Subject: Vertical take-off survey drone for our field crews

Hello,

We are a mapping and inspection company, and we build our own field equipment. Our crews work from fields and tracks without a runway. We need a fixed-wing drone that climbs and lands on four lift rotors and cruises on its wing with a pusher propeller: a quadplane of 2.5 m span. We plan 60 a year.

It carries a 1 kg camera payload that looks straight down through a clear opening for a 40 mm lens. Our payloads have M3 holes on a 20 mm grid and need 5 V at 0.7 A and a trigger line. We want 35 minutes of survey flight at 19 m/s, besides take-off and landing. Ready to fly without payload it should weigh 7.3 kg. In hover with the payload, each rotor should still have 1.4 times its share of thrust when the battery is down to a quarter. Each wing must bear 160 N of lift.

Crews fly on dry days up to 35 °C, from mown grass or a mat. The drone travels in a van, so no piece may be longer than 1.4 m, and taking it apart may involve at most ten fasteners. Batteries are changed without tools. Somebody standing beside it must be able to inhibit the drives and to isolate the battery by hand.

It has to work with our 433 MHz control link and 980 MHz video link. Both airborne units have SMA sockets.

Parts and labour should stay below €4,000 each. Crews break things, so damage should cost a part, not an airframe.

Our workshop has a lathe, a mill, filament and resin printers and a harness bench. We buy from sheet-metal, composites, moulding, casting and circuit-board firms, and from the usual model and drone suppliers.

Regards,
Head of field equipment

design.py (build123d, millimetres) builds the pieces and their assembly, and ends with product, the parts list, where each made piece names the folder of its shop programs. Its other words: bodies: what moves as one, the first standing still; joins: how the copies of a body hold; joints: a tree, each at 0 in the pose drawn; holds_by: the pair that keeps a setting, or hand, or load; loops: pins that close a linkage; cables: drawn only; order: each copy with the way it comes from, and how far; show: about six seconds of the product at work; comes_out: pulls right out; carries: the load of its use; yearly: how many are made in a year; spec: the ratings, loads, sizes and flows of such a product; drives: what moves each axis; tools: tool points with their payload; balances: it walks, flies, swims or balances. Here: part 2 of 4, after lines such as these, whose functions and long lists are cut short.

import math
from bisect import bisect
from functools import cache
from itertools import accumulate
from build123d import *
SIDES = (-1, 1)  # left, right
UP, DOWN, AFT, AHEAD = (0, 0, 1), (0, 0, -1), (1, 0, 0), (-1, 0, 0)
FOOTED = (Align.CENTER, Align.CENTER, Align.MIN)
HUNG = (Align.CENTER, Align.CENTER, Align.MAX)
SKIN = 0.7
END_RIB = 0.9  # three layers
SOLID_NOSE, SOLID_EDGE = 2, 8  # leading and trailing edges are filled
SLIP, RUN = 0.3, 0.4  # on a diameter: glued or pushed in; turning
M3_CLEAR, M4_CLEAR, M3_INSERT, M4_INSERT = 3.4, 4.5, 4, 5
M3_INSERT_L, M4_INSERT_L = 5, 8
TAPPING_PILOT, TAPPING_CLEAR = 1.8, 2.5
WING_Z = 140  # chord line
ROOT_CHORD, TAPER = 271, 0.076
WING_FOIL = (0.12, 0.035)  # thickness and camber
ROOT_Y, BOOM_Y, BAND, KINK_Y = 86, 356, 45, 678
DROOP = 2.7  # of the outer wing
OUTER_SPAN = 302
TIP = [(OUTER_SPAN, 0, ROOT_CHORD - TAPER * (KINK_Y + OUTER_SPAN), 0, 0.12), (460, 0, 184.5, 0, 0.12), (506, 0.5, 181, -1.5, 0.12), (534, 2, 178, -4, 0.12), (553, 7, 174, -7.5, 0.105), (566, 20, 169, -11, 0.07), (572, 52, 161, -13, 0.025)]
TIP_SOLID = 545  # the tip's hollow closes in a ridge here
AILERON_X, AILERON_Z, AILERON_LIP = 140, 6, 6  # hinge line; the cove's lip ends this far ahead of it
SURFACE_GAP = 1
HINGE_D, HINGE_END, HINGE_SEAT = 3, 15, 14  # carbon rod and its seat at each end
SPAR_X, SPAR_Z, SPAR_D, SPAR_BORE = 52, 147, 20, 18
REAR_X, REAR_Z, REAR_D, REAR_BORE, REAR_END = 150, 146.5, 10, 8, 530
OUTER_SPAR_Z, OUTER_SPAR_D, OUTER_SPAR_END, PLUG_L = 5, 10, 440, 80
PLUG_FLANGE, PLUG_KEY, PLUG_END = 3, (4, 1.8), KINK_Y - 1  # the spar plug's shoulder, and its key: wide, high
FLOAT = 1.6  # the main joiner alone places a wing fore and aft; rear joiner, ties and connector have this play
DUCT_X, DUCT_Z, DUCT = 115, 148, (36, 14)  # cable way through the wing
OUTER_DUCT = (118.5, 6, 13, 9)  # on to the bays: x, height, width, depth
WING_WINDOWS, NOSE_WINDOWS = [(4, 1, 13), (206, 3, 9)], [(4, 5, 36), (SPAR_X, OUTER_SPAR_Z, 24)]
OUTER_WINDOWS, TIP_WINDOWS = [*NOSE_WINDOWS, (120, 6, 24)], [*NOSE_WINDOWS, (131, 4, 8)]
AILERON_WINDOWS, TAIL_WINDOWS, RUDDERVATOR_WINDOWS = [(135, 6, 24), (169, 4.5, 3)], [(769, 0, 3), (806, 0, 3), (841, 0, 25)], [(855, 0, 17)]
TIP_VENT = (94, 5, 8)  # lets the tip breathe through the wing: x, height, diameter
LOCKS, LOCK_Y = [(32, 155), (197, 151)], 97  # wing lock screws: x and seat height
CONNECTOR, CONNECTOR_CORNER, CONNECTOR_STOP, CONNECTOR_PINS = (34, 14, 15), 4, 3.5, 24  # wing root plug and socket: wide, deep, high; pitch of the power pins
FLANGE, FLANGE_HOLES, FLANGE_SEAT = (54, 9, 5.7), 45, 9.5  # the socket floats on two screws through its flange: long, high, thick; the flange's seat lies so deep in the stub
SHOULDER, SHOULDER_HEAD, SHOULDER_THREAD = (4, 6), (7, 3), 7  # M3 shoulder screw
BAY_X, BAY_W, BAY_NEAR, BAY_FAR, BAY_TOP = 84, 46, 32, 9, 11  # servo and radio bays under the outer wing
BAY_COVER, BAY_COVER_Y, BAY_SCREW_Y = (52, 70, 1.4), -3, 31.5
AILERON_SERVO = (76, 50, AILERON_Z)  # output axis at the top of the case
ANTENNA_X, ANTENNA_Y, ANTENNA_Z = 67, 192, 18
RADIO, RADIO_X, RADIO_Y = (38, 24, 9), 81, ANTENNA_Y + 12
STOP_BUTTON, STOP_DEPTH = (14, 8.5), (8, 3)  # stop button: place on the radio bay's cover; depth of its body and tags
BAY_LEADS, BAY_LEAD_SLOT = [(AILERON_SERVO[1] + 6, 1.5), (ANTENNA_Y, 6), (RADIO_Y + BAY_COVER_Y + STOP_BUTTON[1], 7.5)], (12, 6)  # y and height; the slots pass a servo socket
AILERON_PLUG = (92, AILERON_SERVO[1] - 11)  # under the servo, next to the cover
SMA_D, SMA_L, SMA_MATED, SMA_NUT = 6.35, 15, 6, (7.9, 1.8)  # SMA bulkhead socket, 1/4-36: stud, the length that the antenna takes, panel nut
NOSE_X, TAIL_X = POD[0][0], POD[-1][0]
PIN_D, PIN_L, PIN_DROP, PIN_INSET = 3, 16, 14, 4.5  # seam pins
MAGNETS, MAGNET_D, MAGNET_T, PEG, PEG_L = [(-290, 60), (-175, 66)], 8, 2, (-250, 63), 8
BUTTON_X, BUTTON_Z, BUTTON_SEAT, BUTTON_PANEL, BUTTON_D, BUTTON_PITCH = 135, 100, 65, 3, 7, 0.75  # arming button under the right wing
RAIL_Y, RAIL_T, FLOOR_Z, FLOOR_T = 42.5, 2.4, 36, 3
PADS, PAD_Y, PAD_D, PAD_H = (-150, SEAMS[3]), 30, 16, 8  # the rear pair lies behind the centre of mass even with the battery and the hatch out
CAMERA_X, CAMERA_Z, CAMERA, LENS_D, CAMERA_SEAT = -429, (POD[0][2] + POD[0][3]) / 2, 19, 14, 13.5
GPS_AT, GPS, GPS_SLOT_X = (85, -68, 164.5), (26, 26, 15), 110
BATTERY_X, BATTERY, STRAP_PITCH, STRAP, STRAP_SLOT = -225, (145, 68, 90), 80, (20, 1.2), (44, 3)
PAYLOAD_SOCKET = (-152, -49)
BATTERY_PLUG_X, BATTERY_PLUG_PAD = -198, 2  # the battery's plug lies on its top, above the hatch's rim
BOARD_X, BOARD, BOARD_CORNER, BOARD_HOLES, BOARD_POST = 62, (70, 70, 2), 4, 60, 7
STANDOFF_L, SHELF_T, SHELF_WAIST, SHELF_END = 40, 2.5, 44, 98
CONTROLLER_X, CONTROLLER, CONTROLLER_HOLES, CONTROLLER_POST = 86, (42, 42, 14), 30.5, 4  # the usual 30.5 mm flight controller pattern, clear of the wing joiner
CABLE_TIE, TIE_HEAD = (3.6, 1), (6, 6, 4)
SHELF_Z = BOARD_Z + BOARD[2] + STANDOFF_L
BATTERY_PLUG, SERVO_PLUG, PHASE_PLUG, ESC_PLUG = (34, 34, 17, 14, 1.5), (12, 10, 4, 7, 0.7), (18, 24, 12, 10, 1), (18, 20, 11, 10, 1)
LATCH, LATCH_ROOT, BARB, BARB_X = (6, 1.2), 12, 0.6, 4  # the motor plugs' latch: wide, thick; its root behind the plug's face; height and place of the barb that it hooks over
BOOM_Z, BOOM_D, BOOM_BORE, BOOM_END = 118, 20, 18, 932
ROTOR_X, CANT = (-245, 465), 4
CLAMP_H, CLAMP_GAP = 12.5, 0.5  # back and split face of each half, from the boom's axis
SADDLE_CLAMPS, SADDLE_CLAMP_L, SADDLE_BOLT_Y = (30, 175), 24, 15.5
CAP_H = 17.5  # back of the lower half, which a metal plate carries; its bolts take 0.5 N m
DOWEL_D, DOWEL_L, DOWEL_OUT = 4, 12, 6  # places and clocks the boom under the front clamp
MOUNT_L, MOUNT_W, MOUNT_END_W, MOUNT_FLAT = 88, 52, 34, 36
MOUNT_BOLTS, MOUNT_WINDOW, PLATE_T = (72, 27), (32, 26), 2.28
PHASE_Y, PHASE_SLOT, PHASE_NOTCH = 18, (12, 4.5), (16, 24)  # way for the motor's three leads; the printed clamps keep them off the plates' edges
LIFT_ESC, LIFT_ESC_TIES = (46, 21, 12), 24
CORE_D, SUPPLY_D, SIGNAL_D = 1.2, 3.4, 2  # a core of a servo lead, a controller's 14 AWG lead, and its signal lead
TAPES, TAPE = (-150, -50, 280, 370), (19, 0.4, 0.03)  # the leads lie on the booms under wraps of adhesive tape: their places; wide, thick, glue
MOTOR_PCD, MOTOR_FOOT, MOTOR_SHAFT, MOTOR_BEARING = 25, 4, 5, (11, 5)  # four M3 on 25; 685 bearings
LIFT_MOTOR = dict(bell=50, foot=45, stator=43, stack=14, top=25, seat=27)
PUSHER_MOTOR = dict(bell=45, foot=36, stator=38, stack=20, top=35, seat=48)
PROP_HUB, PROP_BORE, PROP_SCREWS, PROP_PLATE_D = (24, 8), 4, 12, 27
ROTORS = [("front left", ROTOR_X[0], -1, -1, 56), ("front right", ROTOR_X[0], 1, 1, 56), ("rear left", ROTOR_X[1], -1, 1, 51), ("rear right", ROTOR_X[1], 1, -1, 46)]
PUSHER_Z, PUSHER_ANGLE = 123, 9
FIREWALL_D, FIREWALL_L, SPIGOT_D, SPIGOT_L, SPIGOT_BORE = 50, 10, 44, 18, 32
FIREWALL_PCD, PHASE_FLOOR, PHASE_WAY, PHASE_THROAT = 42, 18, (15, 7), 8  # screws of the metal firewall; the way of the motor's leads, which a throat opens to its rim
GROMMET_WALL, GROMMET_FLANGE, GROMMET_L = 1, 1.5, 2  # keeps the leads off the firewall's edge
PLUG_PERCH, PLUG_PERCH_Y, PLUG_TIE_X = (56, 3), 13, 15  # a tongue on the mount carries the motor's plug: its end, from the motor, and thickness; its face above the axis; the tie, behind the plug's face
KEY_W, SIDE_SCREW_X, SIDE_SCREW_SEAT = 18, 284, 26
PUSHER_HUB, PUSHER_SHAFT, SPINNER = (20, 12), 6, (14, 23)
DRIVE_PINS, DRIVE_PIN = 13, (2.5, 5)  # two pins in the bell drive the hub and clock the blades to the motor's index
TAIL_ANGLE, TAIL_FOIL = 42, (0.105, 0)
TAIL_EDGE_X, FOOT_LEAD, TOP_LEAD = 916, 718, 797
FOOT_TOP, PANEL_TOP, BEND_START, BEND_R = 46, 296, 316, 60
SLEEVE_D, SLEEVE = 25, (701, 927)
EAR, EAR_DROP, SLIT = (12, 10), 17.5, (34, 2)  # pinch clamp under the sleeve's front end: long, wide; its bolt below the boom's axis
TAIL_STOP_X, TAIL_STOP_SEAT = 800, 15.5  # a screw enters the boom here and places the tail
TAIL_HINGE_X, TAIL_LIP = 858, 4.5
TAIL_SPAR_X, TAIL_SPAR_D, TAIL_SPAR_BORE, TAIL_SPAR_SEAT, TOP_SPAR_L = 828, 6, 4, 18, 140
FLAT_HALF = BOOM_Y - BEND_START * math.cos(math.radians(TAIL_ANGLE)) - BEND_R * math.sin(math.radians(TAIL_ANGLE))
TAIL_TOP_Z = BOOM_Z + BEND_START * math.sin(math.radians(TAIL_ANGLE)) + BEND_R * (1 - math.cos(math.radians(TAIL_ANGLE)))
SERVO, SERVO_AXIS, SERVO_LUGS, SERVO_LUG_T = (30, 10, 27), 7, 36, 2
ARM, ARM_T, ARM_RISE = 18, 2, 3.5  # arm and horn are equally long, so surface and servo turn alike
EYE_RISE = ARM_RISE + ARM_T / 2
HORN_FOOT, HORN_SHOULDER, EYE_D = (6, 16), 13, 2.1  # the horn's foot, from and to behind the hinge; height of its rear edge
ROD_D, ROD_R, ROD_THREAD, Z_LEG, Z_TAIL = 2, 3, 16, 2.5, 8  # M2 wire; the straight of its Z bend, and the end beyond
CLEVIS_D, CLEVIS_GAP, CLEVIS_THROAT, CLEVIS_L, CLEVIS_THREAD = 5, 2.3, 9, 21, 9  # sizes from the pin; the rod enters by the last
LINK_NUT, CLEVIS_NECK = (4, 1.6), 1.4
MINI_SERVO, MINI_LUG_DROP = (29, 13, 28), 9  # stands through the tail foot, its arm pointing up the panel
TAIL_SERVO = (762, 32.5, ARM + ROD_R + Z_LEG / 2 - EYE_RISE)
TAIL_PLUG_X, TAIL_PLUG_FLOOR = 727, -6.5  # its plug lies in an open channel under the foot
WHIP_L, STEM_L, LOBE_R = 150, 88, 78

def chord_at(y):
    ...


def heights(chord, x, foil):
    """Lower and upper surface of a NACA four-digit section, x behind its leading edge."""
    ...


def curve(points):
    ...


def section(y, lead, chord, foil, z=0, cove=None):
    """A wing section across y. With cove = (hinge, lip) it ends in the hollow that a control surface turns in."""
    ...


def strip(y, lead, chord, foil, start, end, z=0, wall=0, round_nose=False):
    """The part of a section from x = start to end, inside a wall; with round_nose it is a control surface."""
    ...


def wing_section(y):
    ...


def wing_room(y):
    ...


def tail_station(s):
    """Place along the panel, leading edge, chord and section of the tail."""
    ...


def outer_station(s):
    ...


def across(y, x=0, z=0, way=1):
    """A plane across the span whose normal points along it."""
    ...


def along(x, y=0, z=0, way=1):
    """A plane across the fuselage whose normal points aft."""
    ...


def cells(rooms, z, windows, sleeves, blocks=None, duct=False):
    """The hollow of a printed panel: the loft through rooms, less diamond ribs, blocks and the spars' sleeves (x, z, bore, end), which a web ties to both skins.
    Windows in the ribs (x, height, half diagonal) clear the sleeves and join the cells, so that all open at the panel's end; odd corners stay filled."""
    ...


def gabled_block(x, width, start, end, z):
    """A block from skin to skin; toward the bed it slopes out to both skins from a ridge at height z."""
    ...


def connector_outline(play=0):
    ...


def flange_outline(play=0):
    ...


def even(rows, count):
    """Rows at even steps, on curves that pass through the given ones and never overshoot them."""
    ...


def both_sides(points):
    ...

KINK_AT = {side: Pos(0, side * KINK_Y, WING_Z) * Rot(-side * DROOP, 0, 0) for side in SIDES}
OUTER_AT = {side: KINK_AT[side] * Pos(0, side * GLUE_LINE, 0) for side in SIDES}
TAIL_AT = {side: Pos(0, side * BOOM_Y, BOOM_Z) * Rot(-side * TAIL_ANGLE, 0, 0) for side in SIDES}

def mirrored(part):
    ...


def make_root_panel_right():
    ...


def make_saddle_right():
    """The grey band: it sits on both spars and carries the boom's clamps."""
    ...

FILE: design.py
@cache
def make_mid_panel_right():
    start = BOOM_Y + BAND / 2
    kink = KINK_AT[1]
    hinge_seat = gabled_block(AILERON_X, HINGE_SEAT, KINK_Y - HINGE_END - 3, KINK_Y + 5, WING_Z + AILERON_Z)
    with BuildPart() as panel:
        loft([wing_section(start), kink * section(*outer_station(0))], ruled=True)
        sleeves = [(SPAR_X, SPAR_Z, SPAR_D, KINK_Y + 5), (REAR_X, REAR_Z, REAR_D, REAR_END)]
        add(cells([wing_room(start + END_RIB), wing_room(KINK_Y + 3)], WING_Z, WING_WINDOWS, sleeves, hinge_seat, duct=True), mode=Mode.SUBTRACT)
        for x, z, d, end in sleeves:
            with Locations(across(start, x, z)):
                Cylinder((d + SLIP) / 2, end - start + 1, align=FOOTED, mode=Mode.SUBTRACT)
        with BuildSketch(across(start, DUCT_X, DUCT_Z - 1)):
            SlotOverall(DUCT[0] - 6, DUCT[1] - 1)
        extrude(amount=END_RIB + 1, mode=Mode.SUBTRACT)
        with Locations((SPAR_X, PLUG_END - PLUG_FLANGE - SLIP, SPAR_Z)):  # keyway for the spar plug
            Box(PLUG_KEY[0] + 0.2, 3 * PLUG_FLANGE, SPAR_D / 2 + PLUG_KEY[1] + 0.2, align=(Align.CENTER, Align.MIN, Align.MAX), mode=Mode.SUBTRACT)
        with Locations(kink * across(0, AILERON_X, AILERON_Z).location):
            Cylinder((HINGE_D + SLIP) / 2, 2 * HINGE_END + 1, mode=Mode.SUBTRACT)
    return panel.part


def bay_cover_at(y, way=1):
    """Seat of the cover under a bay of the outer wing; z points into the wing."""
    front, rear = (heights(chord_at(KINK_Y + y), BAY_X + k * BAY_COVER[0] / 2, WING_FOIL)[0] for k in (-1, 1))
    return Pos(BAY_X, way * (y + BAY_COVER_Y), (front + rear) / 2 + BAY_COVER[2]) * Rot(0, -math.degrees(math.atan2(rear - front, BAY_COVER[0])), 0)


BAYS = (AILERON_SERVO[1], RADIO_Y)
SERVO_MID = SERVO[0] / 2 - SERVO_AXIS
MINI_MID = MINI_SERVO[0] / 2 - SERVO_AXIS


@cache
def make_outer_panel_right():
    cove = (AILERON_X, AILERON_LIP)
    with BuildPart() as blocks:  # walls of the two bays, sloped to print without supports
        with BuildSketch(Plane.YZ.offset(BAY_X)):
            for y in BAYS:
                Polygon((y - BAY_NEAR - 22, -8), (y + BAY_FAR + 26, -8), (y + BAY_FAR + 26, 2), (y + BAY_FAR + 2, BAY_TOP + 1.5), (y - BAY_NEAR - 1.5, BAY_TOP + 1.5), align=None)
        extrude(amount=BAY_COVER[0] / 2 + 1.5, both=True)
        with BuildSketch(Plane((ANTENNA_X, ANTENNA_Y, BAY_TOP))):  # boss under the antenna
            RegularPolygon(12, 4)
        extrude(amount=15)
    with BuildPart() as panel:
        loft([section(*outer_station(s), cove=cove) for s in (0, OUTER_SPAN)], ruled=True)
        rooms = [strip(*outer_station(s), SOLID_NOSE, AILERON_X - depth, wall=SKIN) for s, depth in ((END_RIB, 13), (OUTER_SPAN + 2, 11))]
        add(cells(rooms, 0, OUTER_WINDOWS, [(SPAR_X, OUTER_SPAR_Z, OUTER_SPAR_D, OUTER_SPAN + 5)], blocks.part), mode=Mode.SUBTRACT)
        with Locations(across(0, SPAR_X, OUTER_SPAR_Z)):
            Cylinder((OUTER_SPAR_D + SLIP) / 2, 2 * OUTER_SPAN + 2, mode=Mode.SUBTRACT)
        with BuildSketch(Plane.YZ.offset(BAY_X)):
            for y in BAYS:
                Polygon((y - BAY_NEAR, -9), (y + BAY_FAR + 16, -9), (y + BAY_FAR + 16, BAY_TOP - 16), (y + BAY_FAR, BAY_TOP), (y - BAY_NEAR, BAY_TOP), align=None)
        extrude(amount=BAY_W / 2, both=True, mode=Mode.SUBTRACT)
        x, y, z = AILERON_SERVO
        lug = z + SERVO_LUG_T / 2
        with Locations((x + SERVO_MID, y - BAY_NEAR, lug)), GridLocations(SERVO_LUGS + 3, 0, 2, 1):  # ledges for the servo's lugs
            Box(8.4, BAY_NEAR - 6, BAY_TOP - lug + 1, align=(Align.CENTER, Align.MIN, Align.MIN))
        with Locations((x + SERVO_MID, y - SERVO[2] / 2, lug)), GridLocations(SERVO_LUGS, 0, 2, 1):
            Cylinder(TAPPING_PILOT / 2, 7, align=FOOTED, mode=Mode.SUBTRACT)
        for y in BAYS:
            with BuildSketch(Plane(bay_cover_at(y) * Plane.YZ.location)):  # the cover's recess runs out on a slope
                half = (BAY_COVER[1] + RUN) / 2
                Polygon((-half, -3), (half + 3, -3), (half, 0), (-half, 0), align=None)
            extrude(amount=(BAY_COVER[0] + RUN) / 2, both=True, mode=Mode.SUBTRACT)
            with Locations(bay_cover_at(y)), GridLocations(0, 2 * BAY_SCREW_Y, 1, 2):
                Cylinder(TAPPING_PILOT / 2, 6, align=FOOTED, mode=Mode.SUBTRACT)
        with BuildSketch(across(0, *OUTER_DUCT[:2])):  # the leads come in through the end rib
            SlotOverall(*OUTER_DUCT[2:])
        extrude(amount=END_RIB + 0.1, mode=Mode.SUBTRACT)
        with BuildSketch(*[along(BAY_X + BAY_W / 2 - 1, y, z) for y, z in BAY_LEADS]):  # and through the bays' rear walls
            SlotOverall(*BAY_LEAD_SLOT)
        extrude(amount=5.7, mode=Mode.SUBTRACT)
        with Locations((RADIO_X, RADIO_Y - BAY_NEAR, BAY_TOP + 1)):  # ledge that squares the radio
            Box(RADIO[0], ANTENNA_Y - RADIO[1] / 2 - SLIP / 2 - RADIO_Y + BAY_NEAR, 4, align=(Align.CENTER, Align.MIN, Align.MAX))
        with Locations((ANTENNA_X, ANTENNA_Y, ANTENNA_Z)):
            Cylinder((SMA_D + SLIP) / 2, 20, mode=Mode.SUBTRACT)
            Cylinder(7, 5, align=FOOTED, mode=Mode.SUBTRACT)
    return panel.part


@cache
def make_wing_tip_right():
    with BuildPart() as blocks:
        with Locations((AILERON_X, OUTER_SPAN, 0)):
            Box(HINGE_SEAT, 2 * HINGE_END + 6, 60)
        with BuildSketch(Plane.YZ):
            Polygon((TIP_SOLID - 20, -20), (TIP_SOLID + 10, -20), (TIP_SOLID + 10, 20), (TIP_SOLID - 20, 20), (TIP_SOLID, 0), align=None)
        extrude(amount=ROOT_CHORD)
    with BuildPart() as tip:
        rows = [(s, lead, edge - lead, (thick, WING_FOIL[1]), curl) for s, lead, edge, curl, thick in even(TIP, 28)]
        loft([section(*row) for row in rows])
        rooms = [strip(max(s, OUTER_SPAN + END_RIB), lead, chord, foil, lead + SOLID_NOSE, lead + chord - SOLID_EDGE - 2, curl, SKIN) for s, lead, chord, foil, curl in rows if s < TIP_SOLID + 5]
        add(cells(rooms, 0, TIP_WINDOWS, [(SPAR_X, OUTER_SPAR_Z, OUTER_SPAR_D, OUTER_SPAR_END)], blocks.part), mode=Mode.SUBTRACT)
        for x, z, d, end in ((SPAR_X, OUTER_SPAR_Z, OUTER_SPAR_D, OUTER_SPAR_END + 1), (AILERON_X, AILERON_Z, HINGE_D, OUTER_SPAN + HINGE_END + 0.5), (*TIP_VENT, OUTER_SPAN + END_RIB + 0.1)):
            with Locations(across(OUTER_SPAN - 1, x, z)):
                Cylinder((d + SLIP) / 2, end - OUTER_SPAN + 1, align=FOOTED, mode=Mode.SUBTRACT)
    return tip.part


def control_surface(station, start, end, hinge, height, horn, face, windows):
    """A hollow surface with a round nose, bored for its hinge rod; the horn's slot lies at span horn, in the upper (1) or lower (-1) face."""
    horn_seat = gabled_block(hinge + sum(HORN_FOOT) / 2, HORN_FOOT[1] - HORN_FOOT[0] + 4, horn - 4, horn + 4, height)
    edge = lambda s: station(s)[1] + station(s)[2]
    with BuildPart() as surface:
        loft([strip(*station(s), hinge, edge(s), round_nose=True) for s in (start, end)], ruled=True)
        rooms = [strip(*station(s), hinge, edge(s) - SOLID_EDGE, wall=SKIN, round_nose=True) for s in (start + END_RIB, end + 2)]
        add(cells(rooms, 0, windows, [(hinge, height, HINGE_D, end + 5)], horn_seat), mode=Mode.SUBTRACT)
        with Locations(across(start - 1, hinge, height)):
            Cylinder((HINGE_D + RUN) / 2, end - start + 2, align=FOOTED, mode=Mode.SUBTRACT)
        with Locations((hinge + sum(HORN_FOOT) / 2, horn, height)):
            Box(HORN_FOOT[1] - HORN_FOOT[0] + SLIP, ARM_T + SLIP, 20, align=FOOTED if face > 0 else HUNG, mode=Mode.SUBTRACT)
        with Locations((hinge + HORN_FOOT[0] + 3, horn, height)):  # glue is run in from the far face
            Cylinder(1, 40, mode=Mode.SUBTRACT)
    return surface.part


@cache
def make_aileron_right():
    return control_surface(outer_station, SURFACE_GAP, OUTER_SPAN - SURFACE_GAP, AILERON_X, AILERON_Z, AILERON_SERVO[1] + EYE_RISE, -1, AILERON_WINDOWS)


def make_root_panel_left():
    return mirrored(make_root_panel_right())


def make_saddle_left():
    return mirrored(make_saddle_right())


def make_mid_panel_left():
    return mirrored(make_mid_panel_right())


def make_outer_panel_left():
    return mirrored(make_outer_panel_right())


def make_wing_tip_left():
    return mirrored(make_wing_tip_right())


def make_aileron_left():
    return mirrored(make_aileron_right())


def make_spar_plug():
    """Steps the main spar down to the outer one, at the angle of the droop; its flange stops on the spar, and its key enters the mid panel. Its outer end lies on z = 0; -y is up in the wing."""
    with BuildPart() as plug:
        Cylinder((SPAR_BORE - SLIP) / 2, PLUG_L, align=HUNG)
        chamfer(plug.edges().group_by(Axis.Z)[0], 0.5)
        with BuildSketch():
            Circle(SPAR_D / 2)
            Rectangle(PLUG_KEY[0], SPAR_D / 2 + PLUG_KEY[1], align=(Align.CENTER, Align.MIN))
        extrude(amount=-PLUG_FLANGE)
        with Locations(Pos(0, SPAR_Z - WING_Z - OUTER_SPAR_Z, 1) * Rot(-DROOP, 0, 0)):
            Cylinder((OUTER_SPAR_D + SLIP) / 2, 3 * PLUG_L, mode=Mode.SUBTRACT)
    return plug.part


def make_bay_cover():
    """One of the two slots passes the servo's arm, or both let the radio's heat out. Under a radio, one of the two round holes takes the stop button."""
    with BuildPart() as cover:
        with BuildSketch():
            RectangleRounded(*BAY_COVER[:2], 1)
            with GridLocations(0, 2 * BAY_SCREW_Y, 1, 2):
                Circle(TAPPING_CLEAR / 2, mode=Mode.SUBTRACT)
            with Locations((AILERON_SERVO[0] - BAY_X, 0)), GridLocations(0, 2 * (EYE_RISE - BAY_COVER_Y), 1, 2):
                SlotOverall(22, 4.5, mode=Mode.SUBTRACT)
            with Locations((STOP_BUTTON[0], 0)), GridLocations(0, 2 * STOP_BUTTON[1], 1, 2):
                Circle((BUTTON_D + SLIP) / 2, mode=Mode.SUBTRACT)
        extrude(amount=-BAY_COVER[2])
    return cover.part


def make_horn():
    """The origin lies on the hinge line, the eye on +y."""
    front, rear = HORN_FOOT
    with BuildPart() as horn:
        with BuildSketch():
            Polygon((front, 0), (rear, 0), (rear, HORN_SHOULDER), (1.5, ARM + 2.5), (-2, ARM - 2), (front, 9.5), align=None)
            with Locations((0, ARM)):
                Circle(3.2)
                Circle(EYE_D / 2, mode=Mode.SUBTRACT)
        extrude(amount=ARM_T / 2, both=True)
    return horn.part


CLEVIS_FLOOR = CLEVIS_L - CLEVIS_THREAD  # from the pin to the rod's end
AILERON_ROD_L = AILERON_X - AILERON_SERVO[0] - 2 * CLEVIS_FLOOR
TAIL_ROD_L = TAIL_HINGE_X - TAIL_SERVO[0] - CLEVIS_FLOOR


def make_tail_pushrod():
    """A Z bend hooks into the servo's arm at the origin; the other end is threaded for the clevis, which sets the neutral."""
    rise = ROD_R + Z_LEG / 2
    with BuildPart() as rod:
        with BuildLine():
            FilletPolyline((-Z_TAIL, 0, rise), (0, 0, rise), (0, 0, -rise), (TAIL_ROD_L, 0, -rise), radius=ROD_R)
        with BuildSketch(along(-Z_TAIL, 0, rise)):
            Circle(ROD_D / 2)
        sweep()
    return rod.part


# Tail: the left half is modelled, the right one mirrored; for the top it is the other way round. y runs up the panel, z out of its upper face

@cache
def make_tail_foot_left():
    """It slides on the boom, where a pinch bolt and a stop screw hold it."""
    x, y, z = TAIL_SERVO
    level, middle = Rot(-TAIL_ANGLE, 0, 0), x + MINI_MID
    with BuildPart() as ear:
        with BuildSketch(Plane.XZ) as side:
            with Locations((SLEEVE[0], 0)):
                Rectangle(EAR[0], EAR_DROP + EAR[0] / 2, align=(Align.MIN, Align.MAX))
            fillet(side.vertices().group_by(Axis.Y)[0].sort_by(Axis.X)[-1], EAR[0] / 2)
        extrude(amount=EAR[1] / 2, both=True)
        fillet(ear.edges().filter_by(GeomType.CIRCLE), 2.4)
        with Locations(across(0, SLEEVE[0] + EAR[0] / 2, -EAR_DROP)):
            Hole(M3_CLEAR / 2)
    with BuildPart() as foot:
        loft([section(*tail_station(s)) for s in (4, FOOT_TOP)], ruled=True)
        with Locations(along(SLEEVE[0])):
            Cylinder(SLEEVE_D / 2, SLEEVE[1] - SLEEVE[0], align=FOOTED)
        chamfer([e for e in foot.edges().filter_by(GeomType.CIRCLE) if round(e.arc_center.X) in SLEEVE], 0.6)
        add(level * ear.part)
        with Locations((TAIL_STOP_X, 0, -TAIL_STOP_SEAT)):
            Cone(4.5, 6.5, 7, align=FOOTED)
            Cylinder(M3_INSERT / 2, TAIL_STOP_SEAT, align=FOOTED, mode=Mode.SUBTRACT)
        with BuildSketch(Plane.XY):  # the bore, with a lead-in at the front
            bore = (BOOM_D + SLIP) / 2
            Polygon((SLEEVE[0], 0), (SLEEVE[1], 0), (SLEEVE[1], bore), (SLEEVE[0] + 0.6, bore), (SLEEVE[0], bore + 0.6), align=None)
        revolve(axis=Axis.X, mode=Mode.SUBTRACT)
        with Locations(level * Pos(SLEEVE[0], 0, 0)):
            Box(*SLIT, 2 * EAR_DROP, align=(Align.MIN, Align.CENTER, Align.MAX), mode=Mode.SUBTRACT)
        for a, b in ((x + 36, TAIL_SPAR_X - 6), (TAIL_SPAR_X + 6, TAIL_HINGE_X - 5)):  # pockets that save weight
            extrude(strip(*tail_station(FOOT_TOP), a, b, wall=1.7), amount=FOOT_TOP - 15, dir=(0, -1, 0), mode=Mode.SUBTRACT)
        with Locations((middle, y, z - MINI_LUG_DROP)):
            Box(MINI_SERVO[0] + 2 * SLIP, MINI_SERVO[1] + 2 * SLIP, 60, mode=Mode.SUBTRACT)
            Box(SERVO_LUGS + 7, MINI_SERVO[1] + 2 * SLIP, 20, align=FOOTED, mode=Mode.SUBTRACT)
            with GridLocations(SERVO_LUGS, 0, 2, 1):
                Cylinder(TAPPING_PILOT / 2, 6, align=HUNG, mode=Mode.SUBTRACT)
        with Locations((SLEEVE[0], y, TAIL_PLUG_FLOOR)):
            Box(x - SLEEVE[0], MINI_SERVO[1] + 2 * SLIP, 10, align=(Align.MIN, Align.CENTER, Align.MAX), mode=Mode.SUBTRACT)
        for place, d, depth in ((TAIL_SPAR_X, TAIL_SPAR_D, TAIL_SPAR_SEAT), (TAIL_HINGE_X, HINGE_D, HINGE_END)):
            with Locations(across(FOOT_TOP, place)):
                Cylinder((d + SLIP) / 2, 2 * depth + 1, mode=Mode.SUBTRACT)
    return foot.part


@cache
def make_tail_panel_left():
    with BuildPart() as panel:
        loft([section(*tail_station(s), cove=(TAIL_HINGE_X, TAIL_LIP)) for s in (FOOT_TOP, PANEL_TOP)], ruled=True)
        rooms = [strip(*tail_station(s), tail_station(s)[1] + SOLID_NOSE, TAIL_HINGE_X - 8.5, wall=SKIN) for s in (FOOT_TOP + END_RIB, PANEL_TOP + 2)]
        add(cells(rooms, 0, TAIL_WINDOWS, [(TAIL_SPAR_X, 0, TAIL_SPAR_D, PANEL_TOP + 5)]), mode=Mode.SUBTRACT)
        with Locations(across(FOOT_TOP, TAIL_SPAR_X)):
            Cylinder((TAIL_SPAR_D + SLIP) / 2, 2 * PANEL_TOP, mode=Mode.SUBTRACT)
    return panel.part


@cache
def make_ruddervator_left():
    return control_surface(tail_station, FOOT_TOP + SURFACE_GAP, PANEL_TOP - SURFACE_GAP, TAIL_HINGE_X, 0, TAIL_SERVO[1] + ARM, 1, RUDDERVATOR_WINDOWS)


@cache
def make_tail_top_right():
    """Half of the flat top with its bend; the origin lies on the centre line, at the height of the chord."""
    station = lambda y: (y, *tail_station(PANEL_TOP)[1:])
    rooms = [(TOP_LEAD + SOLID_NOSE, TAIL_SPAR_X - 4.5), (TAIL_SPAR_X + 4.5, TAIL_HINGE_X - 3), (TAIL_HINGE_X + 3, TAIL_EDGE_X - SOLID_EDGE)]
    bend = Axis((0, FLAT_HALF, -BEND_R), (-1, 0, 0))
    slope = Vector(0, 1, 0).rotate(Axis.X, -TAIL_ANGLE)
    with BuildPart() as top:
        for face, start, mode in [(section(*station(FLAT_HALF)), 0, Mode.ADD)] + [(strip(*station(FLAT_HALF), a, b, wall=SKIN), END_RIB, Mode.SUBTRACT) for a, b in rooms]:
            extrude(face, amount=FLAT_HALF - start, dir=(0, -1, 0), mode=mode)
            revolve(face, bend, TAIL_ANGLE, mode=mode)
            extrude(face.rotate(bend, TAIL_ANGLE), amount=BEND_START - PANEL_TOP + start, dir=slope, mode=mode)
        with Locations(across(0, TAIL_SPAR_X)):
            Cylinder((TAIL_SPAR_D + SLIP) / 2, TOP_SPAR_L + 1, mode=Mode.SUBTRACT)
        for place, d, depth in ((TAIL_SPAR_X, TAIL_SPAR_D, TAIL_SPAR_SEAT), (TAIL_HINGE_X, HINGE_D, HINGE_END)):
            with Locations(Pos(0, 0, -TAIL_TOP_Z) * TAIL_AT[1] * across(-PANEL_TOP, place).location):
                Cylinder((d + SLIP) / 2, 2 * depth + 1, mode=Mode.SUBTRACT)
    return top.part


def make_tail_foot_right():
    return mirrored(make_tail_foot_left())


def make_tail_panel_right():
    return mirrored(make_tail_panel_left())


def make_ruddervator_right():
    return mirrored(make_ruddervator_left())


def make_tail_top_left():
    return mirrored(make_tail_top_right())


# Boom clamps and lift units: x runs along the boom

def clamp_outline():
    with BuildSketch() as outline:
        RectangleRounded(SADDLE_CLAMP_L, BAND - 1, 4)
        with GridLocations(0, 2 * SADDLE_BOLT_Y, 1, 2):
            Circle(M4_CLEAR / 2, mode=Mode.SUBTRACT)
    return outline.sketch


def clamp_half(back):
    """Half of a split clamp; the origin lies on the boom's axis."""
    with BuildPart() as half:
        extrude(Pos(0, 0, -back) * clamp_outline(), amount=back - CLAMP_GAP)
        with Locations(along(0)):
            Cylinder(BOOM_D / 2, 2 * SADDLE_CLAMP_L, mode=Mode.SUBTRACT)
    return half.part


def make_boom_clamp():
    """The upper half lies with its whole back on the saddle's keel, and passes the dowel."""
    with BuildPart() as clamp:
        add(clamp_half(CLAMP_H))
        Hole((DOWEL_D + SLIP) / 2)
    return clamp.part


def make_boom_cap():
    return clamp_half(CAP_H)


def make_clamp_plate():
    with BuildPart() as plate:
        extrude(clamp_outline(), amount=PLATE_T)
    return plate.part


def make_firewall_grommet():
    """Lines the firewall's slot, and is open at its throat; the flange lies on z = 0."""
    length, width = PHASE_WAY
    with BuildPart() as liner:
        with BuildSketch():
            SlotOverall(length + 2 * GROMMET_FLANGE, width + 2 * GROMMET_FLANGE)
        extrude(amount=GROMMET_WALL)
        with BuildSketch():
            SlotOverall(length - SLIP, width - SLIP)
        extrude(amount=-GROMMET_L)
        with BuildSketch():
            SlotOverall(length - SLIP - 2 * GROMMET_WALL, width - SLIP - 2 * GROMMET_WALL)
            Rectangle(PHASE_THROAT - 2 * GROMMET_WALL, width, align=(Align.CENTER, Align.MAX))
        extrude(amount=GROMMET_L, both=True, mode=Mode.SUBTRACT)
    return liner.part


MOUNT_HOLES = [(i * MOUNT_BOLTS[0] / 2, k * MOUNT_BOLTS[1] / 2) for i, k in ((-1, -1), (-1, 1), (1, -1), (1, 1), (1, 0))]


def mount_outline(notched=False):
    """Four bolts draw the clamp shut; a fifth, at +x, crosses the boom and sets the motor's cant."""
    with BuildSketch() as outline:
        Polygon(*both_sides([(MOUNT_L / 2, MOUNT_END_W / 2), (MOUNT_FLAT / 2, MOUNT_W / 2), (-MOUNT_FLAT / 2, MOUNT_W / 2), (-MOUNT_L / 2, MOUNT_END_W / 2)]), align=None)
        fillet(outline.vertices(), 4)
        with Locations(*MOUNT_HOLES):
            Circle(M3_CLEAR / 2, mode=Mode.SUBTRACT)
        if notched:
            with GridLocations(0, MOUNT_W, 1, 2):
                RectangleRounded(*PHASE_NOTCH, 3, mode=Mode.SUBTRACT)
        else:
            with GridLocations(0, 2 * PHASE_Y, 1, 2):
                SlotOverall(*PHASE_SLOT, mode=Mode.SUBTRACT)
    return outline.sketch


def make_motor_clamp():
    """Half of a motor mount; its window clears the motor's screws and shaft."""
    with BuildPart() as clamp:
        extrude(Pos(0, 0, -CLAMP_H) * mount_outline(), amount=CLAMP_H - CLAMP_GAP)
        with BuildSketch():
            RectangleRounded(*MOUNT_WINDOW, 3)
        extrude(amount=-CLAMP_H, mode=Mode.SUBTRACT)
        with Locations(along(0)):
            Cylinder(BOOM_D / 2, 2 * MOUNT_L, mode=Mode.SUBTRACT)
    return clamp.part


def make_motor_plate():
    with BuildPart() as plate:
        extrude(mount_outline(notched=True), amount=PLATE_T)
        Hole(5.5)
        with PolarLocations(MOTOR_PCD / 2, 4, 45):
            Hole(M3_CLEAR / 2)
    return plate.part


def make_cooling_plate():
    """Backs the lower clamp and takes the speed controller's heat."""
    with BuildPart() as plate:
        extrude(mount_outline(notched=True), amount=PLATE_T)
        with BuildSketch():
            with GridLocations(LIFT_ESC_TIES, LIFT_ESC[1] + CABLE_TIE[1] + 1, 2, 2):
                SlotOverall(CABLE_TIE[0] + 3.4, 3)
        extrude(amount=PLATE_T, mode=Mode.SUBTRACT)
    return plate.part


def make_propeller_plate():
    with BuildPart() as plate:
        Cylinder(PROP_PLATE_D / 2, PLATE_T, align=FOOTED)
        Hole((PROP_BORE + 0.2) / 2)
        with GridLocations(PROP_SCREWS, 0, 2, 1):
            Hole(M3_CLEAR / 2 - 0.1)
    return plate.part


# Bought parts

def tube(d, bore, length):
    """Carbon tube or rod, cut to length, along z from 0."""
    with BuildPart() as part:
        Cylinder(d / 2, length, align=FOOTED)
        chamfer(part.edges().filter_by(GeomType.CIRCLE), 0.3)
        if bore:
            Cylinder(bore / 2, length, align=FOOTED, mode=Mode.SUBTRACT)
    return part.part


BOOM_START = ROTOR_X[0] - MOUNT_L / 2
LEADS_ON_BOOM = ((SUPPLY_D + SIGNAL_D) / 2, (BOOM_D + SUPPLY_D) / 2)  # the supply leads lie each side of the signal lead: aside, and above the axis


def make_boom(side):
    with BuildPart() as boom:
        with Locations(along(BOOM_START)):
            add(tube(BOOM_D, BOOM_BORE, BOOM_END - BOOM_START))
        with Locations((SADDLE_CLAMPS[0], 0, 0)):
            Cylinder(DOWEL_D / 2 + 0.05, BOOM_D, align=FOOTED, mode=Mode.SUBTRACT)
        with Locations(*[Pos(x + way * MOUNT_BOLTS[0] / 2, 0, 0) * Rot(-side * CANT, 0, 0) for x, way in zip(ROTOR_X, SIDES)]):
            Cylinder(1.6, 2 * BOOM_D, mode=Mode.SUBTRACT)
        with Locations(Pos(TAIL_STOP_X, 0, 0) * Rot(-side * TAIL_ANGLE, 0, 0)):
            Cylinder(1.8, BOOM_D, align=HUNG, mode=Mode.SUBTRACT)
    return boom.part


def make_lead_tape():
    """Wound round the boom, a controller's three leads on its top and the tail servo's lead beneath it."""
    with BuildPart() as tape:
        for grown, mode in ((TAPE[1], Mode.ADD), (TAPE[2], Mode.SUBTRACT)):
            with BuildSketch(Plane.YZ):
                with BuildLine():
                    CenterArc((0, 0), BOOM_D / 2 + grown, 0, 360)
                    for side in SIDES:
                        CenterArc((side * LEADS_ON_BOOM[0], LEADS_ON_BOOM[1]), SUPPLY_D / 2 + grown, 0, 360)
                        CenterArc((side * CORE_D, -(BOOM_D + CORE_D) / 2), CORE_D / 2 + grown, 0, 360)
                make_hull()
            extrude(amount=TAPE[0] / 2, both=True, mode=mode)
    return tape.part


def screw(d, length, head, height, key, domed=True):
    """The origin lies under the head, the shank points to -z."""
    with BuildPart() as part:
        with BuildSketch(Plane.XZ):
            with BuildLine():
                rim = Polyline((0, height), (0, -length), (0.39 * d, -length), (d / 2, 0.12 * d - length), (d / 2, 0), (head / 2, 0), (head / 2, 0.15 * height if domed else 0.9 * height))
                if domed:
                    RadiusArc(rim @ 1, (0.65 * key, height), -0.55 * head)
                    Line((0.65 * key, height), (0, height))
                else:
                    Polyline(rim @ 1, (0.45 * head, height), (0, height))
            make_face()
        revolve(axis=Axis.Z)
        with BuildSketch(Plane.XY.offset(height)):
            RegularPolygon(key / 2, 6, major_radius=False)
        extrude(amount=-0.55 * height, mode=Mode.SUBTRACT)
    return part.part


def button_screw(length):
    return screw(3, length, 5.7, 1.65, 2)


def make_shoulder_screw():
    """The origin lies where the shoulder seats."""
    with BuildPart() as part:
        with Locations((0, 0, SHOULDER[1])):
            add(screw(3, SHOULDER[1] + SHOULDER_THREAD, *SHOULDER_HEAD, 2, False))
        Cylinder(SHOULDER[0] / 2, SHOULDER[1], align=FOOTED)
    return part.part


def ring(d, bore, height, align=FOOTED):
    with BuildPart() as part:
        Cylinder(d / 2, height, align=align)
        if bore:
            Cylinder(bore / 2, height, align=align, mode=Mode.SUBTRACT)
    return part.part


def make_lock_nut():
    with BuildPart() as nut:
        with BuildSketch():
            RegularPolygon(2.75, 6, major_radius=False)
        extrude(amount=2.4)
        Cylinder(2.6, 4, align=FOOTED)
        Hole(1.5)
    return nut.part


def make_standoff():
    with BuildPart() as standoff:
        with BuildSketch():
            RegularPolygon(2.75, 6, major_radius=False)
        extrude(amount=STANDOFF_L)
        Cylinder(1.5, 6, align=HUNG)
        with Locations((0, 0, STANDOFF_L)):
            Hole(1.5, 7)
    return standoff.part


def make_landing_pad():
    with BuildPart() as pad:
        Cone(0.42 * PAD_D, PAD_D / 2, PAD_H, align=HUNG)
    return pad.part


def make_push_button(body=10, tags=5):
    """Its shoulder lies on z = 0, under the panel."""
    with BuildPart() as button:
        for d, low, high in ((9.5, -body, 0), (BUTTON_D, 0, 7), (4, 7, 11)):
            with Locations((0, 0, low)):
                Cylinder(d / 2, high - low, align=FOOTED)
        with Locations((0, 0, -body)), GridLocations(4, 0, 2, 1):
            Box(2, 0.6, tags, align=HUNG)
    return button.part

def thin_nut(d, flats, height):
    with BuildPart() as nut:
        with BuildSketch():
            RegularPolygon(flats / 2, 6, major_radius=False)
        extrude(amount=height)
        Hole(d / 2)
    return nut.part


def motor_base(bell, foot, stator, stack, top, seat):
    d, width = MOTOR_BEARING
    with BuildPart() as base:
        with BuildSketch():
            Circle(foot / 2)
            with PolarLocations(PHASE_Y + 1, 4):
                RectangleRounded(10, 11, 2, mode=Mode.SUBTRACT)  # open between the four arms
        extrude(amount=MOTOR_FOOT)
        Cylinder(8, top - 4, align=FOOTED)  # bearing tube that carries the stator
        Hole(d / 2 - 1)
        with Locations((0, 0, 0), (0, 0, top - 4 - width)):
            Cylinder(d / 2, width + 1.5, align=FOOTED, mode=Mode.SUBTRACT)
        with PolarLocations(MOTOR_PCD / 2, 4, 45):
            Cylinder(1.5, MOTOR_FOOT, align=FOOTED, mode=Mode.SUBTRACT)
    return base.part


def motor_stator(bell, foot, stator, stack, top, seat):
    """Twelve wound teeth on a laminated ring."""
    with BuildPart() as windings, Locations((0, 0, top / 2 + 0.5)):
        Cylinder(stator / 2, stack)
        Cylinder(stator / 2 - 1.5, stack + 3)
        Cylinder(8, top, mode=Mode.SUBTRACT)
        with PolarLocations(stator / 2, 12):
            Box(stator - 22, 1.6, top, mode=Mode.SUBTRACT)
    return windings.part


def motor_magnets(bell, foot, stator, stack, top, seat):
    """The bell's steel ring with its fourteen magnets."""
    with BuildPart() as rotor:
        with BuildSketch(Plane.XY.offset(top / 2 + 0.5 - stack / 2)):
            Circle(bell / 2)
            Circle(stator / 2 + 0.3, mode=Mode.SUBTRACT)
            with PolarLocations(stator / 2, 14):
                Rectangle(4.4, 2, mode=Mode.SUBTRACT)
        extrude(amount=stack)
        with BuildSketch(Plane.XY.offset(MOTOR_FOOT + 0.6)):
            Circle(bell / 2)
            Circle(bell / 2 - 1.2, mode=Mode.SUBTRACT)
        extrude(amount=top - MOTOR_FOOT - 4.6)
    return rotor.part


def motor_bell(bell, foot, stator, stack, top, seat):
    """The bell's spoked top with the shaft and its clip."""
    with BuildPart() as rotor:
        with BuildSketch(Plane.XZ):
            Polygon((0, 0.4), (3.4, 0.4), (3.4, 1.4), (MOTOR_SHAFT / 2, 1.4), (MOTOR_SHAFT / 2, top - 3.9), (3.4, top - 3.9), (3.4, top - 3), (9, top - 3), (9, top - 2), (bell / 2 - 2, top - 2), (bell / 2 - 2, top - 4),
                    (bell / 2, top - 4), (bell / 2, top - 1.5), (bell / 2 - 1.5, top), (10, top), (10, seat), (0, seat), align=None)
        revolve(axis=Axis.Z)
        with BuildSketch(Plane.XY.offset(top - 3)):
            with PolarLocations((bell / 2 + 8) / 2, 6, 30):
                Trapezoid(bell / 3.4, bell / 2 - 15, 62, rotation=90)
        extrude(amount=4, mode=Mode.SUBTRACT)
    return rotor.part


def make_lift_bell():
    with BuildPart() as bell:
        add(motor_bell(**LIFT_MOTOR))
        with Locations((0, 0, LIFT_MOTOR["seat"])):
            Cylinder(PROP_BORE / 2, PROP_HUB[1] + PLATE_T, align=FOOTED)
            with GridLocations(PROP_SCREWS, 0, 2, 1):
                Cylinder(1.5, 5, align=HUNG, mode=Mode.SUBTRACT)
    return bell.part


def make_pusher_bell():
    with BuildPart() as bell:
        add(motor_bell(**PUSHER_MOTOR))
        with Locations((0, 0, PUSHER_MOTOR["seat"])):
            Cylinder(PUSHER_SHAFT / 2, PUSHER_HUB[1] + 10, align=FOOTED)
            with GridLocations(DRIVE_PINS, 0, 2, 1):
                add(tube(DRIVE_PIN[0], 0, DRIVE_PIN[1]))
    return bell.part


def make_spinner_nut():
    d, length = SPINNER
    with BuildPart() as nut:
        with BuildSketch(Plane.XZ):
            with BuildLine():
                side = Polyline((0, length), (0, 12), (PUSHER_SHAFT / 2, 12), (PUSHER_SHAFT / 2, 0), (d / 2, 0), (d / 2, 7))
                tip = TangentArc(side @ 1, (1, length), tangent=(0, 1))
                Line(tip @ 1, side @ 0)
            make_face()
        revolve(axis=Axis.Z)
        with Locations(along(0, 0, 15)):  # for a tommy bar
            Cylinder(1.25, d, mode=Mode.SUBTRACT)
    return nut.part


def propeller(rows, hub, bore, sense, pitch_of_holes, hole):
    """Two blades along x that push air toward -z when they turn about z in that sense; screws or pins drive it by the two holes."""
    with BuildPart() as prop:
        for r, lead, chord, thick, pitch in rows:
            way = Vector(0, -sense * math.cos(math.radians(pitch)), -math.sin(math.radians(pitch)))
            up = Vector(0, -sense * math.sin(math.radians(pitch)), math.cos(math.radians(pitch)))
            xs = [(k / 5) ** 2 for k in range(6)]
            lower, upper = ([Vector(r, 0, hub[1] / 2) + way * (chord * x - lead) + up * (chord / 200 * heights(200, 200 * x, (thick, 0.04))[k] + (2 * k - 1) * 0.2 * x) for x in xs] for k in (0, 1))
            add(Face(Wire([curve(upper[::-1] + lower[1:]), Edge.make_line(lower[-1], upper[-1])])))
        blade = loft()
        add(blade.rotate(Axis.Z, 180))
        Cylinder(hub[0] / 2, hub[1], align=FOOTED)
        Hole(bore / 2 + 0.02)
        with GridLocations(pitch_of_holes, 0, 2, 1):
            Hole(hole / 2)
    return prop.part


def make_servo_case():
    """The origin lies on the output's axis, at the top of the case."""
    with BuildPart() as case:
        with Locations((SERVO_MID, 0, 0)):
            Box(*SERVO, align=HUNG)
        fillet(case.edges().filter_by(Axis.Z), 1)
        with BuildSketch(Plane.XZ):
            with Locations((SERVO_MID, -SERVO[2] / 2)):
                SlotOverall(SERVO_LUGS + 6, 6)
                with GridLocations(SERVO_LUGS, 0, 2, 1):
                    Circle(TAPPING_CLEAR / 2, mode=Mode.SUBTRACT)
        extrude(amount=SERVO_LUG_T / 2, both=True)
        Cylinder(4.5, 2, align=FOOTED)
        with Locations((0, 0, 2)):
            Hole(2.55, 6)
    return case.part


def make_tail_servo_case():
    """The origin lies on the output's axis, at the top of the case."""
    with BuildPart() as case:
        with Locations((MINI_MID, 0, 0)):
            Box(*MINI_SERVO, align=HUNG)
        fillet(case.edges().filter_by(Axis.Z), 1)
        with BuildSketch(Plane((MINI_MID, 0, -MINI_LUG_DROP))):
            RectangleRounded(SERVO_LUGS + 6, MINI_SERVO[1] - 2, 2)
            with GridLocations(SERVO_LUGS, 0, 2, 1):
                Circle(TAPPING_CLEAR / 2, mode=Mode.SUBTRACT)
        extrude(amount=SERVO_LUG_T)
        Cylinder(4.5, 2, align=FOOTED)
        with Locations((0, 0, 2)):
            Hole(2.55, 6)
    return case.part


def make_clevis():
    """Its pin lies along z through the origin, the rod along +x."""
    with BuildPart() as clevis:
        with BuildSketch():
            with Locations((CLEVIS_THROAT / 2 + 0.5, 0)):
                SlotCenterToCenter(CLEVIS_THROAT + 1, CLEVIS_D)
            Circle(CLEVIS_NECK / 2, mode=Mode.SUBTRACT)
        extrude(amount=CLEVIS_D / 2, both=True)
        Cylinder(ROD_D / 2, CLEVIS_D, align=FOOTED, mode=Mode.SUBTRACT)
        Box(CLEVIS_THROAT - 2, 0.4, CLEVIS_D, align=(Align.MIN, Align.CENTER, Align.MAX), mode=Mode.SUBTRACT)  # the far cheek is slit, to pass the pin's tip
        Box(2 * CLEVIS_THROAT, 2 * CLEVIS_D, CLEVIS_GAP, mode=Mode.SUBTRACT)
        with Locations(along(CLEVIS_L)):
            Cylinder(CLEVIS_D / 2 - 0.1, CLEVIS_L - CLEVIS_THROAT, align=HUNG)
            Cylinder(ROD_D / 2, CLEVIS_L - CLEVIS_THROAT - 1, align=HUNG, mode=Mode.SUBTRACT)
    return clevis.part


def make_clevis_pin():
    """Its neck snaps into the far cheek."""
    r, neck, cheek = ROD_D / 2, CLEVIS_NECK / 2, CLEVIS_D / 2
    with BuildPart() as pin:
        with BuildSketch(Plane.XZ):
            Polygon((0, -cheek - 1), (neck - 0.1, -cheek - 1), (r, -cheek), (neck, -cheek), (neck, -CLEVIS_GAP / 2), (r, -CLEVIS_GAP / 2), (r, cheek), (1.6, cheek), (1.6, cheek + 0.6), (0, cheek + 0.6), align=None)
        revolve(axis=Axis.Z)
    return pin.part


def make_servo_arm():
    """Output shaft, arm along +x and its screw."""
    with BuildPart() as arm:
        with BuildSketch(Plane.XY.offset(ARM_RISE)):
            Polygon((0, -3.5), (ARM, -2.5), (ARM, 2.5), (0, 3.5), align=None)
            with Locations((ARM, 0)):
                Circle(2.5)
                Circle(EYE_D / 2, mode=Mode.SUBTRACT)
        extrude(amount=ARM_T)
        for d, low, high in ((5, -3.9, 2.1), (7.5, 2.1, ARM_RISE + ARM_T), (4, ARM_RISE, ARM_RISE + ARM_T + 1)):
            with Locations((0, 0, low)):
                Cylinder(d / 2, high - low, align=FOOTED)
    return arm.part


def case(size, radius=2):
    """A boxed or sleeved unit, standing on z = 0."""
    with BuildPart() as part:
        with BuildSketch():
            RectangleRounded(size[0], size[1], radius)
        extrude(amount=size[2])
        chamfer(part.edges().group_by(Axis.Z)[-1], 0.6)
    return part.part


def band(inside, width, thick, head=None):
    """A strap or tie drawn shut round a section of that size across y and z, whose middle is the origin."""
    with BuildPart() as loop:
        with BuildSketch(Plane.YZ):
            RectangleRounded(inside[0] + 2 * thick, inside[1] + 2 * thick, thick)
            Rectangle(*inside, mode=Mode.SUBTRACT)
        extrude(amount=width / 2, both=True)
        if head:
            with Locations((0, (inside[0] - head[1]) / 2, inside[1] / 2 + thick / 2)):
                Box(*head, align=FOOTED)
    return loop.part


def make_flight_controller():
    with BuildPart() as controller:
        add(case((*CONTROLLER[:2], 3), 4))
        Box(CONTROLLER[0], 22, CONTROLLER[2] - 4, align=FOOTED)  # rows of keyed sockets, fore and aft, that open upward
        Box(22, CONTROLLER[1], CONTROLLER[2], align=FOOTED)  # shielded sensors and processor
        with GridLocations(CONTROLLER_HOLES, CONTROLLER_HOLES, 2, 2):
            Hole(M3_CLEAR / 2)
    return controller.part


def make_radio():
    """Receiver or video transmitter; the origin lies under its SMA socket, on its top face."""
    with BuildPart() as radio:
        with Locations((RADIO_X - ANTENNA_X, 0, 0)):
            Box(*RADIO, align=HUNG)
        Cylinder(SMA_D / 2, SMA_L, align=FOOTED)
    return radio.part


def make_antenna_base():
    with BuildPart() as base:
        Cylinder(6.5, 3, align=FOOTED)
        with BuildSketch():
            RegularPolygon(4.5, 6, major_radius=False)
        extrude(amount=8)
        Cylinder(SMA_D / 2, SMA_MATED, align=FOOTED, mode=Mode.SUBTRACT)
    return base.part


def make_cloverleaf():
    """Three wire lobes on a potted hub, whose middle is the origin."""
    wire = 0.9
    with BuildPart() as head:
        with Locations((0, 0, 4)):
            Cone(3.5, 6.5, 20, align=HUNG)
            Cone(6.5, 3, 3, align=FOOTED)
        for turn in (60, 180, 300):
            plane = Plane.XY.rotated((45, 0, 0)).location
            with BuildLine(Plane(Rot(0, 0, turn) * plane)) as lobe:
                Line((4, 0), (LOBE_R, 0))
                arc = CenterArc((0, 0), LOBE_R, 0, 95)
                Line(arc @ 1, (arc @ 1) * (4 / LOBE_R))
                fillet(lobe.vertices().sort_by_distance((0, 0, 0))[2:], 4)
            with BuildSketch(Plane(lobe.wire() @ 0, z_dir=lobe.wire() % 0)):
                Circle(wire)
            sweep(path=lobe.wire())
    return head.part


def make_satellite_receiver():
    with BuildPart() as receiver:
        add(case((*GPS[:2], GPS[2] - 5), 1.5))
        Box(GPS[0] - 4, GPS[1] - 4, GPS[2], align=FOOTED)  # ceramic patch
    return receiver.part


def make_camera():
    with BuildPart() as camera:
        Box(CAMERA, CAMERA, CAMERA)
        with Locations(along(0, way=-1)):
            Cylinder(LENS_D / 2, CAMERA_X - NOSE_X + 1, align=FOOTED)
        with Locations(*[across(side * CAMERA / 2, way=side) for side in SIDES]):
            Hole(1, 4)
    return camera.part


def connector(plug):
    """Half of a wing root connector; the halves meet at z = 0. The plug's two power pins lead, and draw the floating socket into line."""
    with BuildPart() as half:
        extrude(connector_outline(), amount=CONNECTOR[1])
        with GridLocations(CONNECTOR_PINS, 0, 2, 1):
            if plug:
                Cylinder(2.25, 9, align=HUNG)
            else:
                Cylinder(2.3, 10, align=FOOTED, mode=Mode.SUBTRACT)
                Cone(2.9, 2.3, 0.6, align=FOOTED, mode=Mode.SUBTRACT)
        if plug:
            Box(15, 8, 5, align=HUNG)
            chamfer(half.edges().group_by(Axis.Z)[0], 1)
        else:
            with BuildSketch(Plane.XY.offset(FLANGE_SEAT)):
                add(flange_outline())
                with GridLocations(FLANGE_HOLES, 0, 2, 1):
                    Circle((SHOULDER[0] + FLOAT) / 2, mode=Mode.SUBTRACT)
                Rectangle(CONNECTOR[0], FLANGE[1], mode=Mode.SUBTRACT)
            extrude(amount=-FLANGE[2])
            Box(15.2, 8.2, 6, align=FOOTED, mode=Mode.SUBTRACT)
    return half.part


def nose(size, play=0):
    """What a plug puts into its socket, along +x; one cut corner keys it."""
    _, width, height, depth, wall = size
    with BuildPart() as part:
        with BuildSketch(Plane.YZ) as outline:
            Rectangle(width - 2 * wall + play, height - 2 * wall + play)
            chamfer(outline.vertices().group_by(Axis.Y)[-1].sort_by(Axis.X)[-1], height / 4)
        extrude(amount=depth + 2 * play)
        if not play:
            chamfer(part.edges().group_by(Axis.X)[-1], 0.3)
    return part.part


def latch(plug, top, sunk=0):
    """The plug's springy arm, whose tip a finger lifts, or the socket's ramped barb. The socket's top lies at z = top, the plug's is sunk below it."""
    gap, back = BARB + 0.2, BARB_X + 0.1
    arm = [(-LATCH_ROOT, -sunk), (3 - LATCH_ROOT, -sunk), (3 - LATCH_ROOT, gap), (back, gap), (back, 0.1), (back + 1, 0.1), (back + 2.5, gap + 0.2), (back + 3.5, gap + 0.2), (back + 3.5, gap + LATCH[1]), (-LATCH_ROOT, gap + LATCH[1])]
    with BuildPart() as part:
        with BuildSketch(Plane.XZ.shift_origin((0, 0, top))):
            Polygon(*(arm if plug else [(1, 0), (BARB_X, 0), (BARB_X, BARB + 0.1), (BARB_X - 1, BARB + 0.1)]), align=None)
        extrude(amount=LATCH[0] / 2, both=True)
    return part.part


def mating(size, plug, latched=False, sunk=0):
    """Half of an inline connector; the halves meet at the origin, the plug lies toward -x."""
    with BuildPart() as half:
        Box(*size[:3], align=(Align.MAX if plug else Align.MIN, Align.CENTER, Align.CENTER))
        add(nose(size, 0 if plug else 0.2), mode=Mode.ADD if plug else Mode.SUBTRACT)
        if latched:
            add(latch(plug, size[2] / 2 + sunk, sunk))
    return half.part


def make_battery_plug():
    """With the pad that holds it on the battery, clear of the straps."""
    length, width, height = BATTERY_PLUG[:3]
    with BuildPart() as plug:
        add(mating(BATTERY_PLUG, True))
        with Locations((-length / 2, 0, -height / 2)):
            Box(length - 4, width - 4, BATTERY_PLUG_PAD, align=HUNG)
    return plug.part


ESC_SOCKET = Pos(-LIFT_ESC[0] / 2, 0, LIFT_ESC[2] / 2)


def make_lift_controller():
    """Power and signal enter by a latching socket in its end."""
    with BuildPart() as controller:
        add(case(LIFT_ESC, 1))
        add(ESC_SOCKET * nose(ESC_PLUG, 0.2), mode=Mode.SUBTRACT)
        add(ESC_SOCKET * latch(False, LIFT_ESC[2] / 2))
    return controller.part


# Places

FLIP = Rot(180, 0, 0)
MOUNT_AT = [Pos(x, side * BOOM_Y, BOOM_Z) * Rot(-side * CANT, 0, 0) for _, x, side, _, _ in ROTORS]
LIFT_AT = [at * Pos(0, 0, CLAMP_H + PLATE_T) for at in MOUNT_AT]
SPIN_AT = [at * Rot(0, 0, rotor[4]) for at, rotor in zip(LIFT_AT, ROTORS)]
PROP_AT = [at * Pos(0, 0, LIFT_MOTOR["seat"]) for at in SPIN_AT]
UNDER_AT = [at * Rot(0, 0, 180 if rotor[1] < 0 else 0) * Pos(0, 0, -CLAMP_H - PLATE_T) * FLIP for at, rotor in zip(MOUNT_AT, ROTORS)]  # +x points away from the wing
PUSHER_AT = along(TAIL_X + FIREWALL_L, 0, PUSHER_Z).location
PUSHER_SPIN_AT = PUSHER_AT * Rot(0, 0, PUSHER_ANGLE)
PUSHER_HUB_AT = PUSHER_SPIN_AT * Pos(0, 0, PUSHER_MOTOR["seat"] + PUSHER_HUB[1])
BOOM_CLAMP_AT = [Pos(x, side * BOOM_Y, BOOM_Z) for side in SIDES for x in SADDLE_CLAMPS]
BOOM_BOLT_AT = [at * Pos(0, k * SADDLE_BOLT_Y, 0) for at in BOOM_CLAMP_AT for k in SIDES]
CLAMP_AT = [at * Rot(0, 0, 180 if rotor[1] < 0 else 0) for at, rotor in zip(MOUNT_AT, ROTORS)]  # the cross bolt lies away from the wing
MOUNT_BOLT_AT = [at * Pos(*hole) for at in CLAMP_AT for hole in MOUNT_HOLES]
MOTOR_HOLES = [Rot(0, 0, 45 + 90 * k) * Pos(MOTOR_PCD / 2, 0, 0) for k in range(4)]
FIREWALL_HOLES = [Rot(0, 0, 45 + 90 * k) * Pos(FIREWALL_PCD / 2, 0, 0) for k in range(4)]
PHASE_PLUG_AT = Pos(TAIL_X + FIREWALL_L - PLUG_PERCH[0], 0, PUSHER_Z + PLUG_PERCH_Y - PHASE_PLUG[2] / 2) * Rot(0, 180, 0)  # its latch faces down
PINCH_AT = [across(side * BOOM_Y, SLEEVE[0] + EAR[0] / 2, BOOM_Z - EAR_DROP, side).location for side in SIDES]
TAIL_STOP_AT = [TAIL_AT[side] * Pos(TAIL_STOP_X, 0, -TAIL_STOP_SEAT) * FLIP for side in SIDES]
POST_AT = [Pos(BOARD_X + i * BOARD_HOLES / 2, k * BOARD_HOLES / 2, 0) for i in SIDES for k in SIDES]
CONTROLLER_Z = SHELF_Z + SHELF_T + CONTROLLER_POST
CONTROLLER_AT = [Pos(CONTROLLER_X + i * CONTROLLER_HOLES / 2, k * CONTROLLER_HOLES / 2, CONTROLLER_Z) for i in SIDES for k in SIDES]
SIDE_SCREW_AT = [across(0, SIDE_SCREW_X, PUSHER_Z, side).location for side in SIDES]
LOCK_AT = [Pos(x, side * LOCK_Y, 0) for x, _ in LOCKS for side in SIDES]
BAY_AT = [OUTER_AT[side] * bay_cover_at(y, side) for side in SIDES for y in BAYS]
STOP_AT = [at * Pos(STOP_BUTTON[0], side * STOP_BUTTON[1], 0) * FLIP * Rot(0, 0, 90) for at, side in zip(BAY_AT[1::2], SIDES)]
ANTENNA_AT = {side: OUTER_AT[side] * Pos(ANTENNA_X, side * ANTENNA_Y, ANTENNA_Z) for side in SIDES}
AERIAL_AT = {side: ANTENNA_AT[side] * Pos(0, 0, BAY_TOP - ANTENNA_Z + SMA_L - SMA_MATED) for side in SIDES}  # an antenna seats on its stud, clear of the nut
TRAY_Z = FLOOR_Z + FLOOR_T
BATTERY_PLUG_AT = Pos(BATTERY_PLUG_X, 0, TRAY_Z + BATTERY[2] + BATTERY_PLUG_PAD + BATTERY_PLUG[2] / 2)
PAYLOAD_SOCKET_AT = Pos(*PAYLOAD_SOCKET, TRAY_Z + SERVO_PLUG[2] / 2)
BUTTON_AT = across(BUTTON_SEAT - BUTTON_PANEL, BUTTON_X, BUTTON_Z).location * Rot(0, 0, 90)


def linkage(name, frame, way, face, horn, travel):
    """Places of a horn and its clevis in a panel's frame. way: the span's sign along y; face: the side, along z, that the horn stands on."""
    at = lambda x, y, z, x_dir=(1, 0, 0), z_dir=(0, way, 0): frame * Plane((x, way * y, z), x_dir=x_dir, z_dir=z_dir).location
    x, y, z = horn
    return at, dict(name=name, travel=travel, horn=at(x, y, z, z_dir=(0, -face, 0)), clevis=at(x, y, z + face * ARM, (-1, 0, 0)),
                    axis=tuple(Plane(frame).y_dir), span=tuple(Plane(frame).y_dir * way), out=tuple(Plane(frame).z_dir * face))


def aileron_linkage(side):
    """The servo lies flat; a threaded rod with two clevises leads to the horn."""
    x, y, z = AILERON_SERVO
    at, link = linkage(f"{HANDS[side]} aileron", OUTER_AT[side], side, -1, (AILERON_X, y + EYE_RISE, AILERON_Z), [-22, 28])
    return dict(link, servo=at(x, y, z), arm=at(x, y, z, (0, 0, -1)), eye=at(x, y + EYE_RISE, z - ARM), plug=at(*AILERON_PLUG, z - (SERVO[1] + SERVO_PLUG[2]) / 2, (0, side, 0), UP),
                screws=[at(x + SERVO_MID + k * SERVO_LUGS / 2, y - SERVO[2] / 2, z - SERVO_LUG_T / 2, z_dir=DOWN) for k in SIDES])


def tail_linkage(side):
    """The servo stands; the rod's ends rock by 1.7 degrees within the play of their eyes."""
    x, y, z = TAIL_SERVO
    at, link = linkage(f"{HANDS[side]} ruddervator", TAIL_AT[side], -side, 1, (TAIL_HINGE_X, y + ARM, 0), [-28, 20])
    return dict(link, servo=at(x, y, z, z_dir=UP), arm=at(x, y, z, (0, -side, 0), UP), eye=at(x, y + ARM, z + EYE_RISE, z_dir=UP), plug=at(TAIL_PLUG_X, y, TAIL_PLUG_FLOOR - SERVO_PLUG[2] / 2, AHEAD, UP),
                screws=[at(x + MINI_MID + k * SERVO_LUGS / 2, y, z - MINI_LUG_DROP + SERVO_LUG_T, z_dir=UP) for k in SIDES])


HANDS = {-1: "left", 1: "right"}
# A positive angle lowers the trailing edge.
LINKAGES = [*map(aileron_linkage, SIDES), *map(tail_linkage, SIDES)]
CLEVIS_AT = [link["clevis"] for link in LINKAGES] + [link["eye"] for link in LINKAGES[:2]]

if __name__ == "__main__":
    m3x6, m3x8, tapping = button_screw(6), button_screw(8), screw(2.2, 6.5, 4.2, 1.8, 1.5)
    insert, pin, bearing = ring(M3_INSERT, 3, M3_INSERT_L, HUNG), tube(PIN_D, 0, PIN_L), ring(MOTOR_BEARING[0], MOTOR_SHAFT + 0.04, MOTOR_BEARING[1])
    magnet, peg, pad, standoff, lock_nut = ring(MAGNET_D, 0, MAGNET_T), tube(PIN_D, 0, PEG_L), make_landing_pad(), make_standoff(), make_lock_nut()
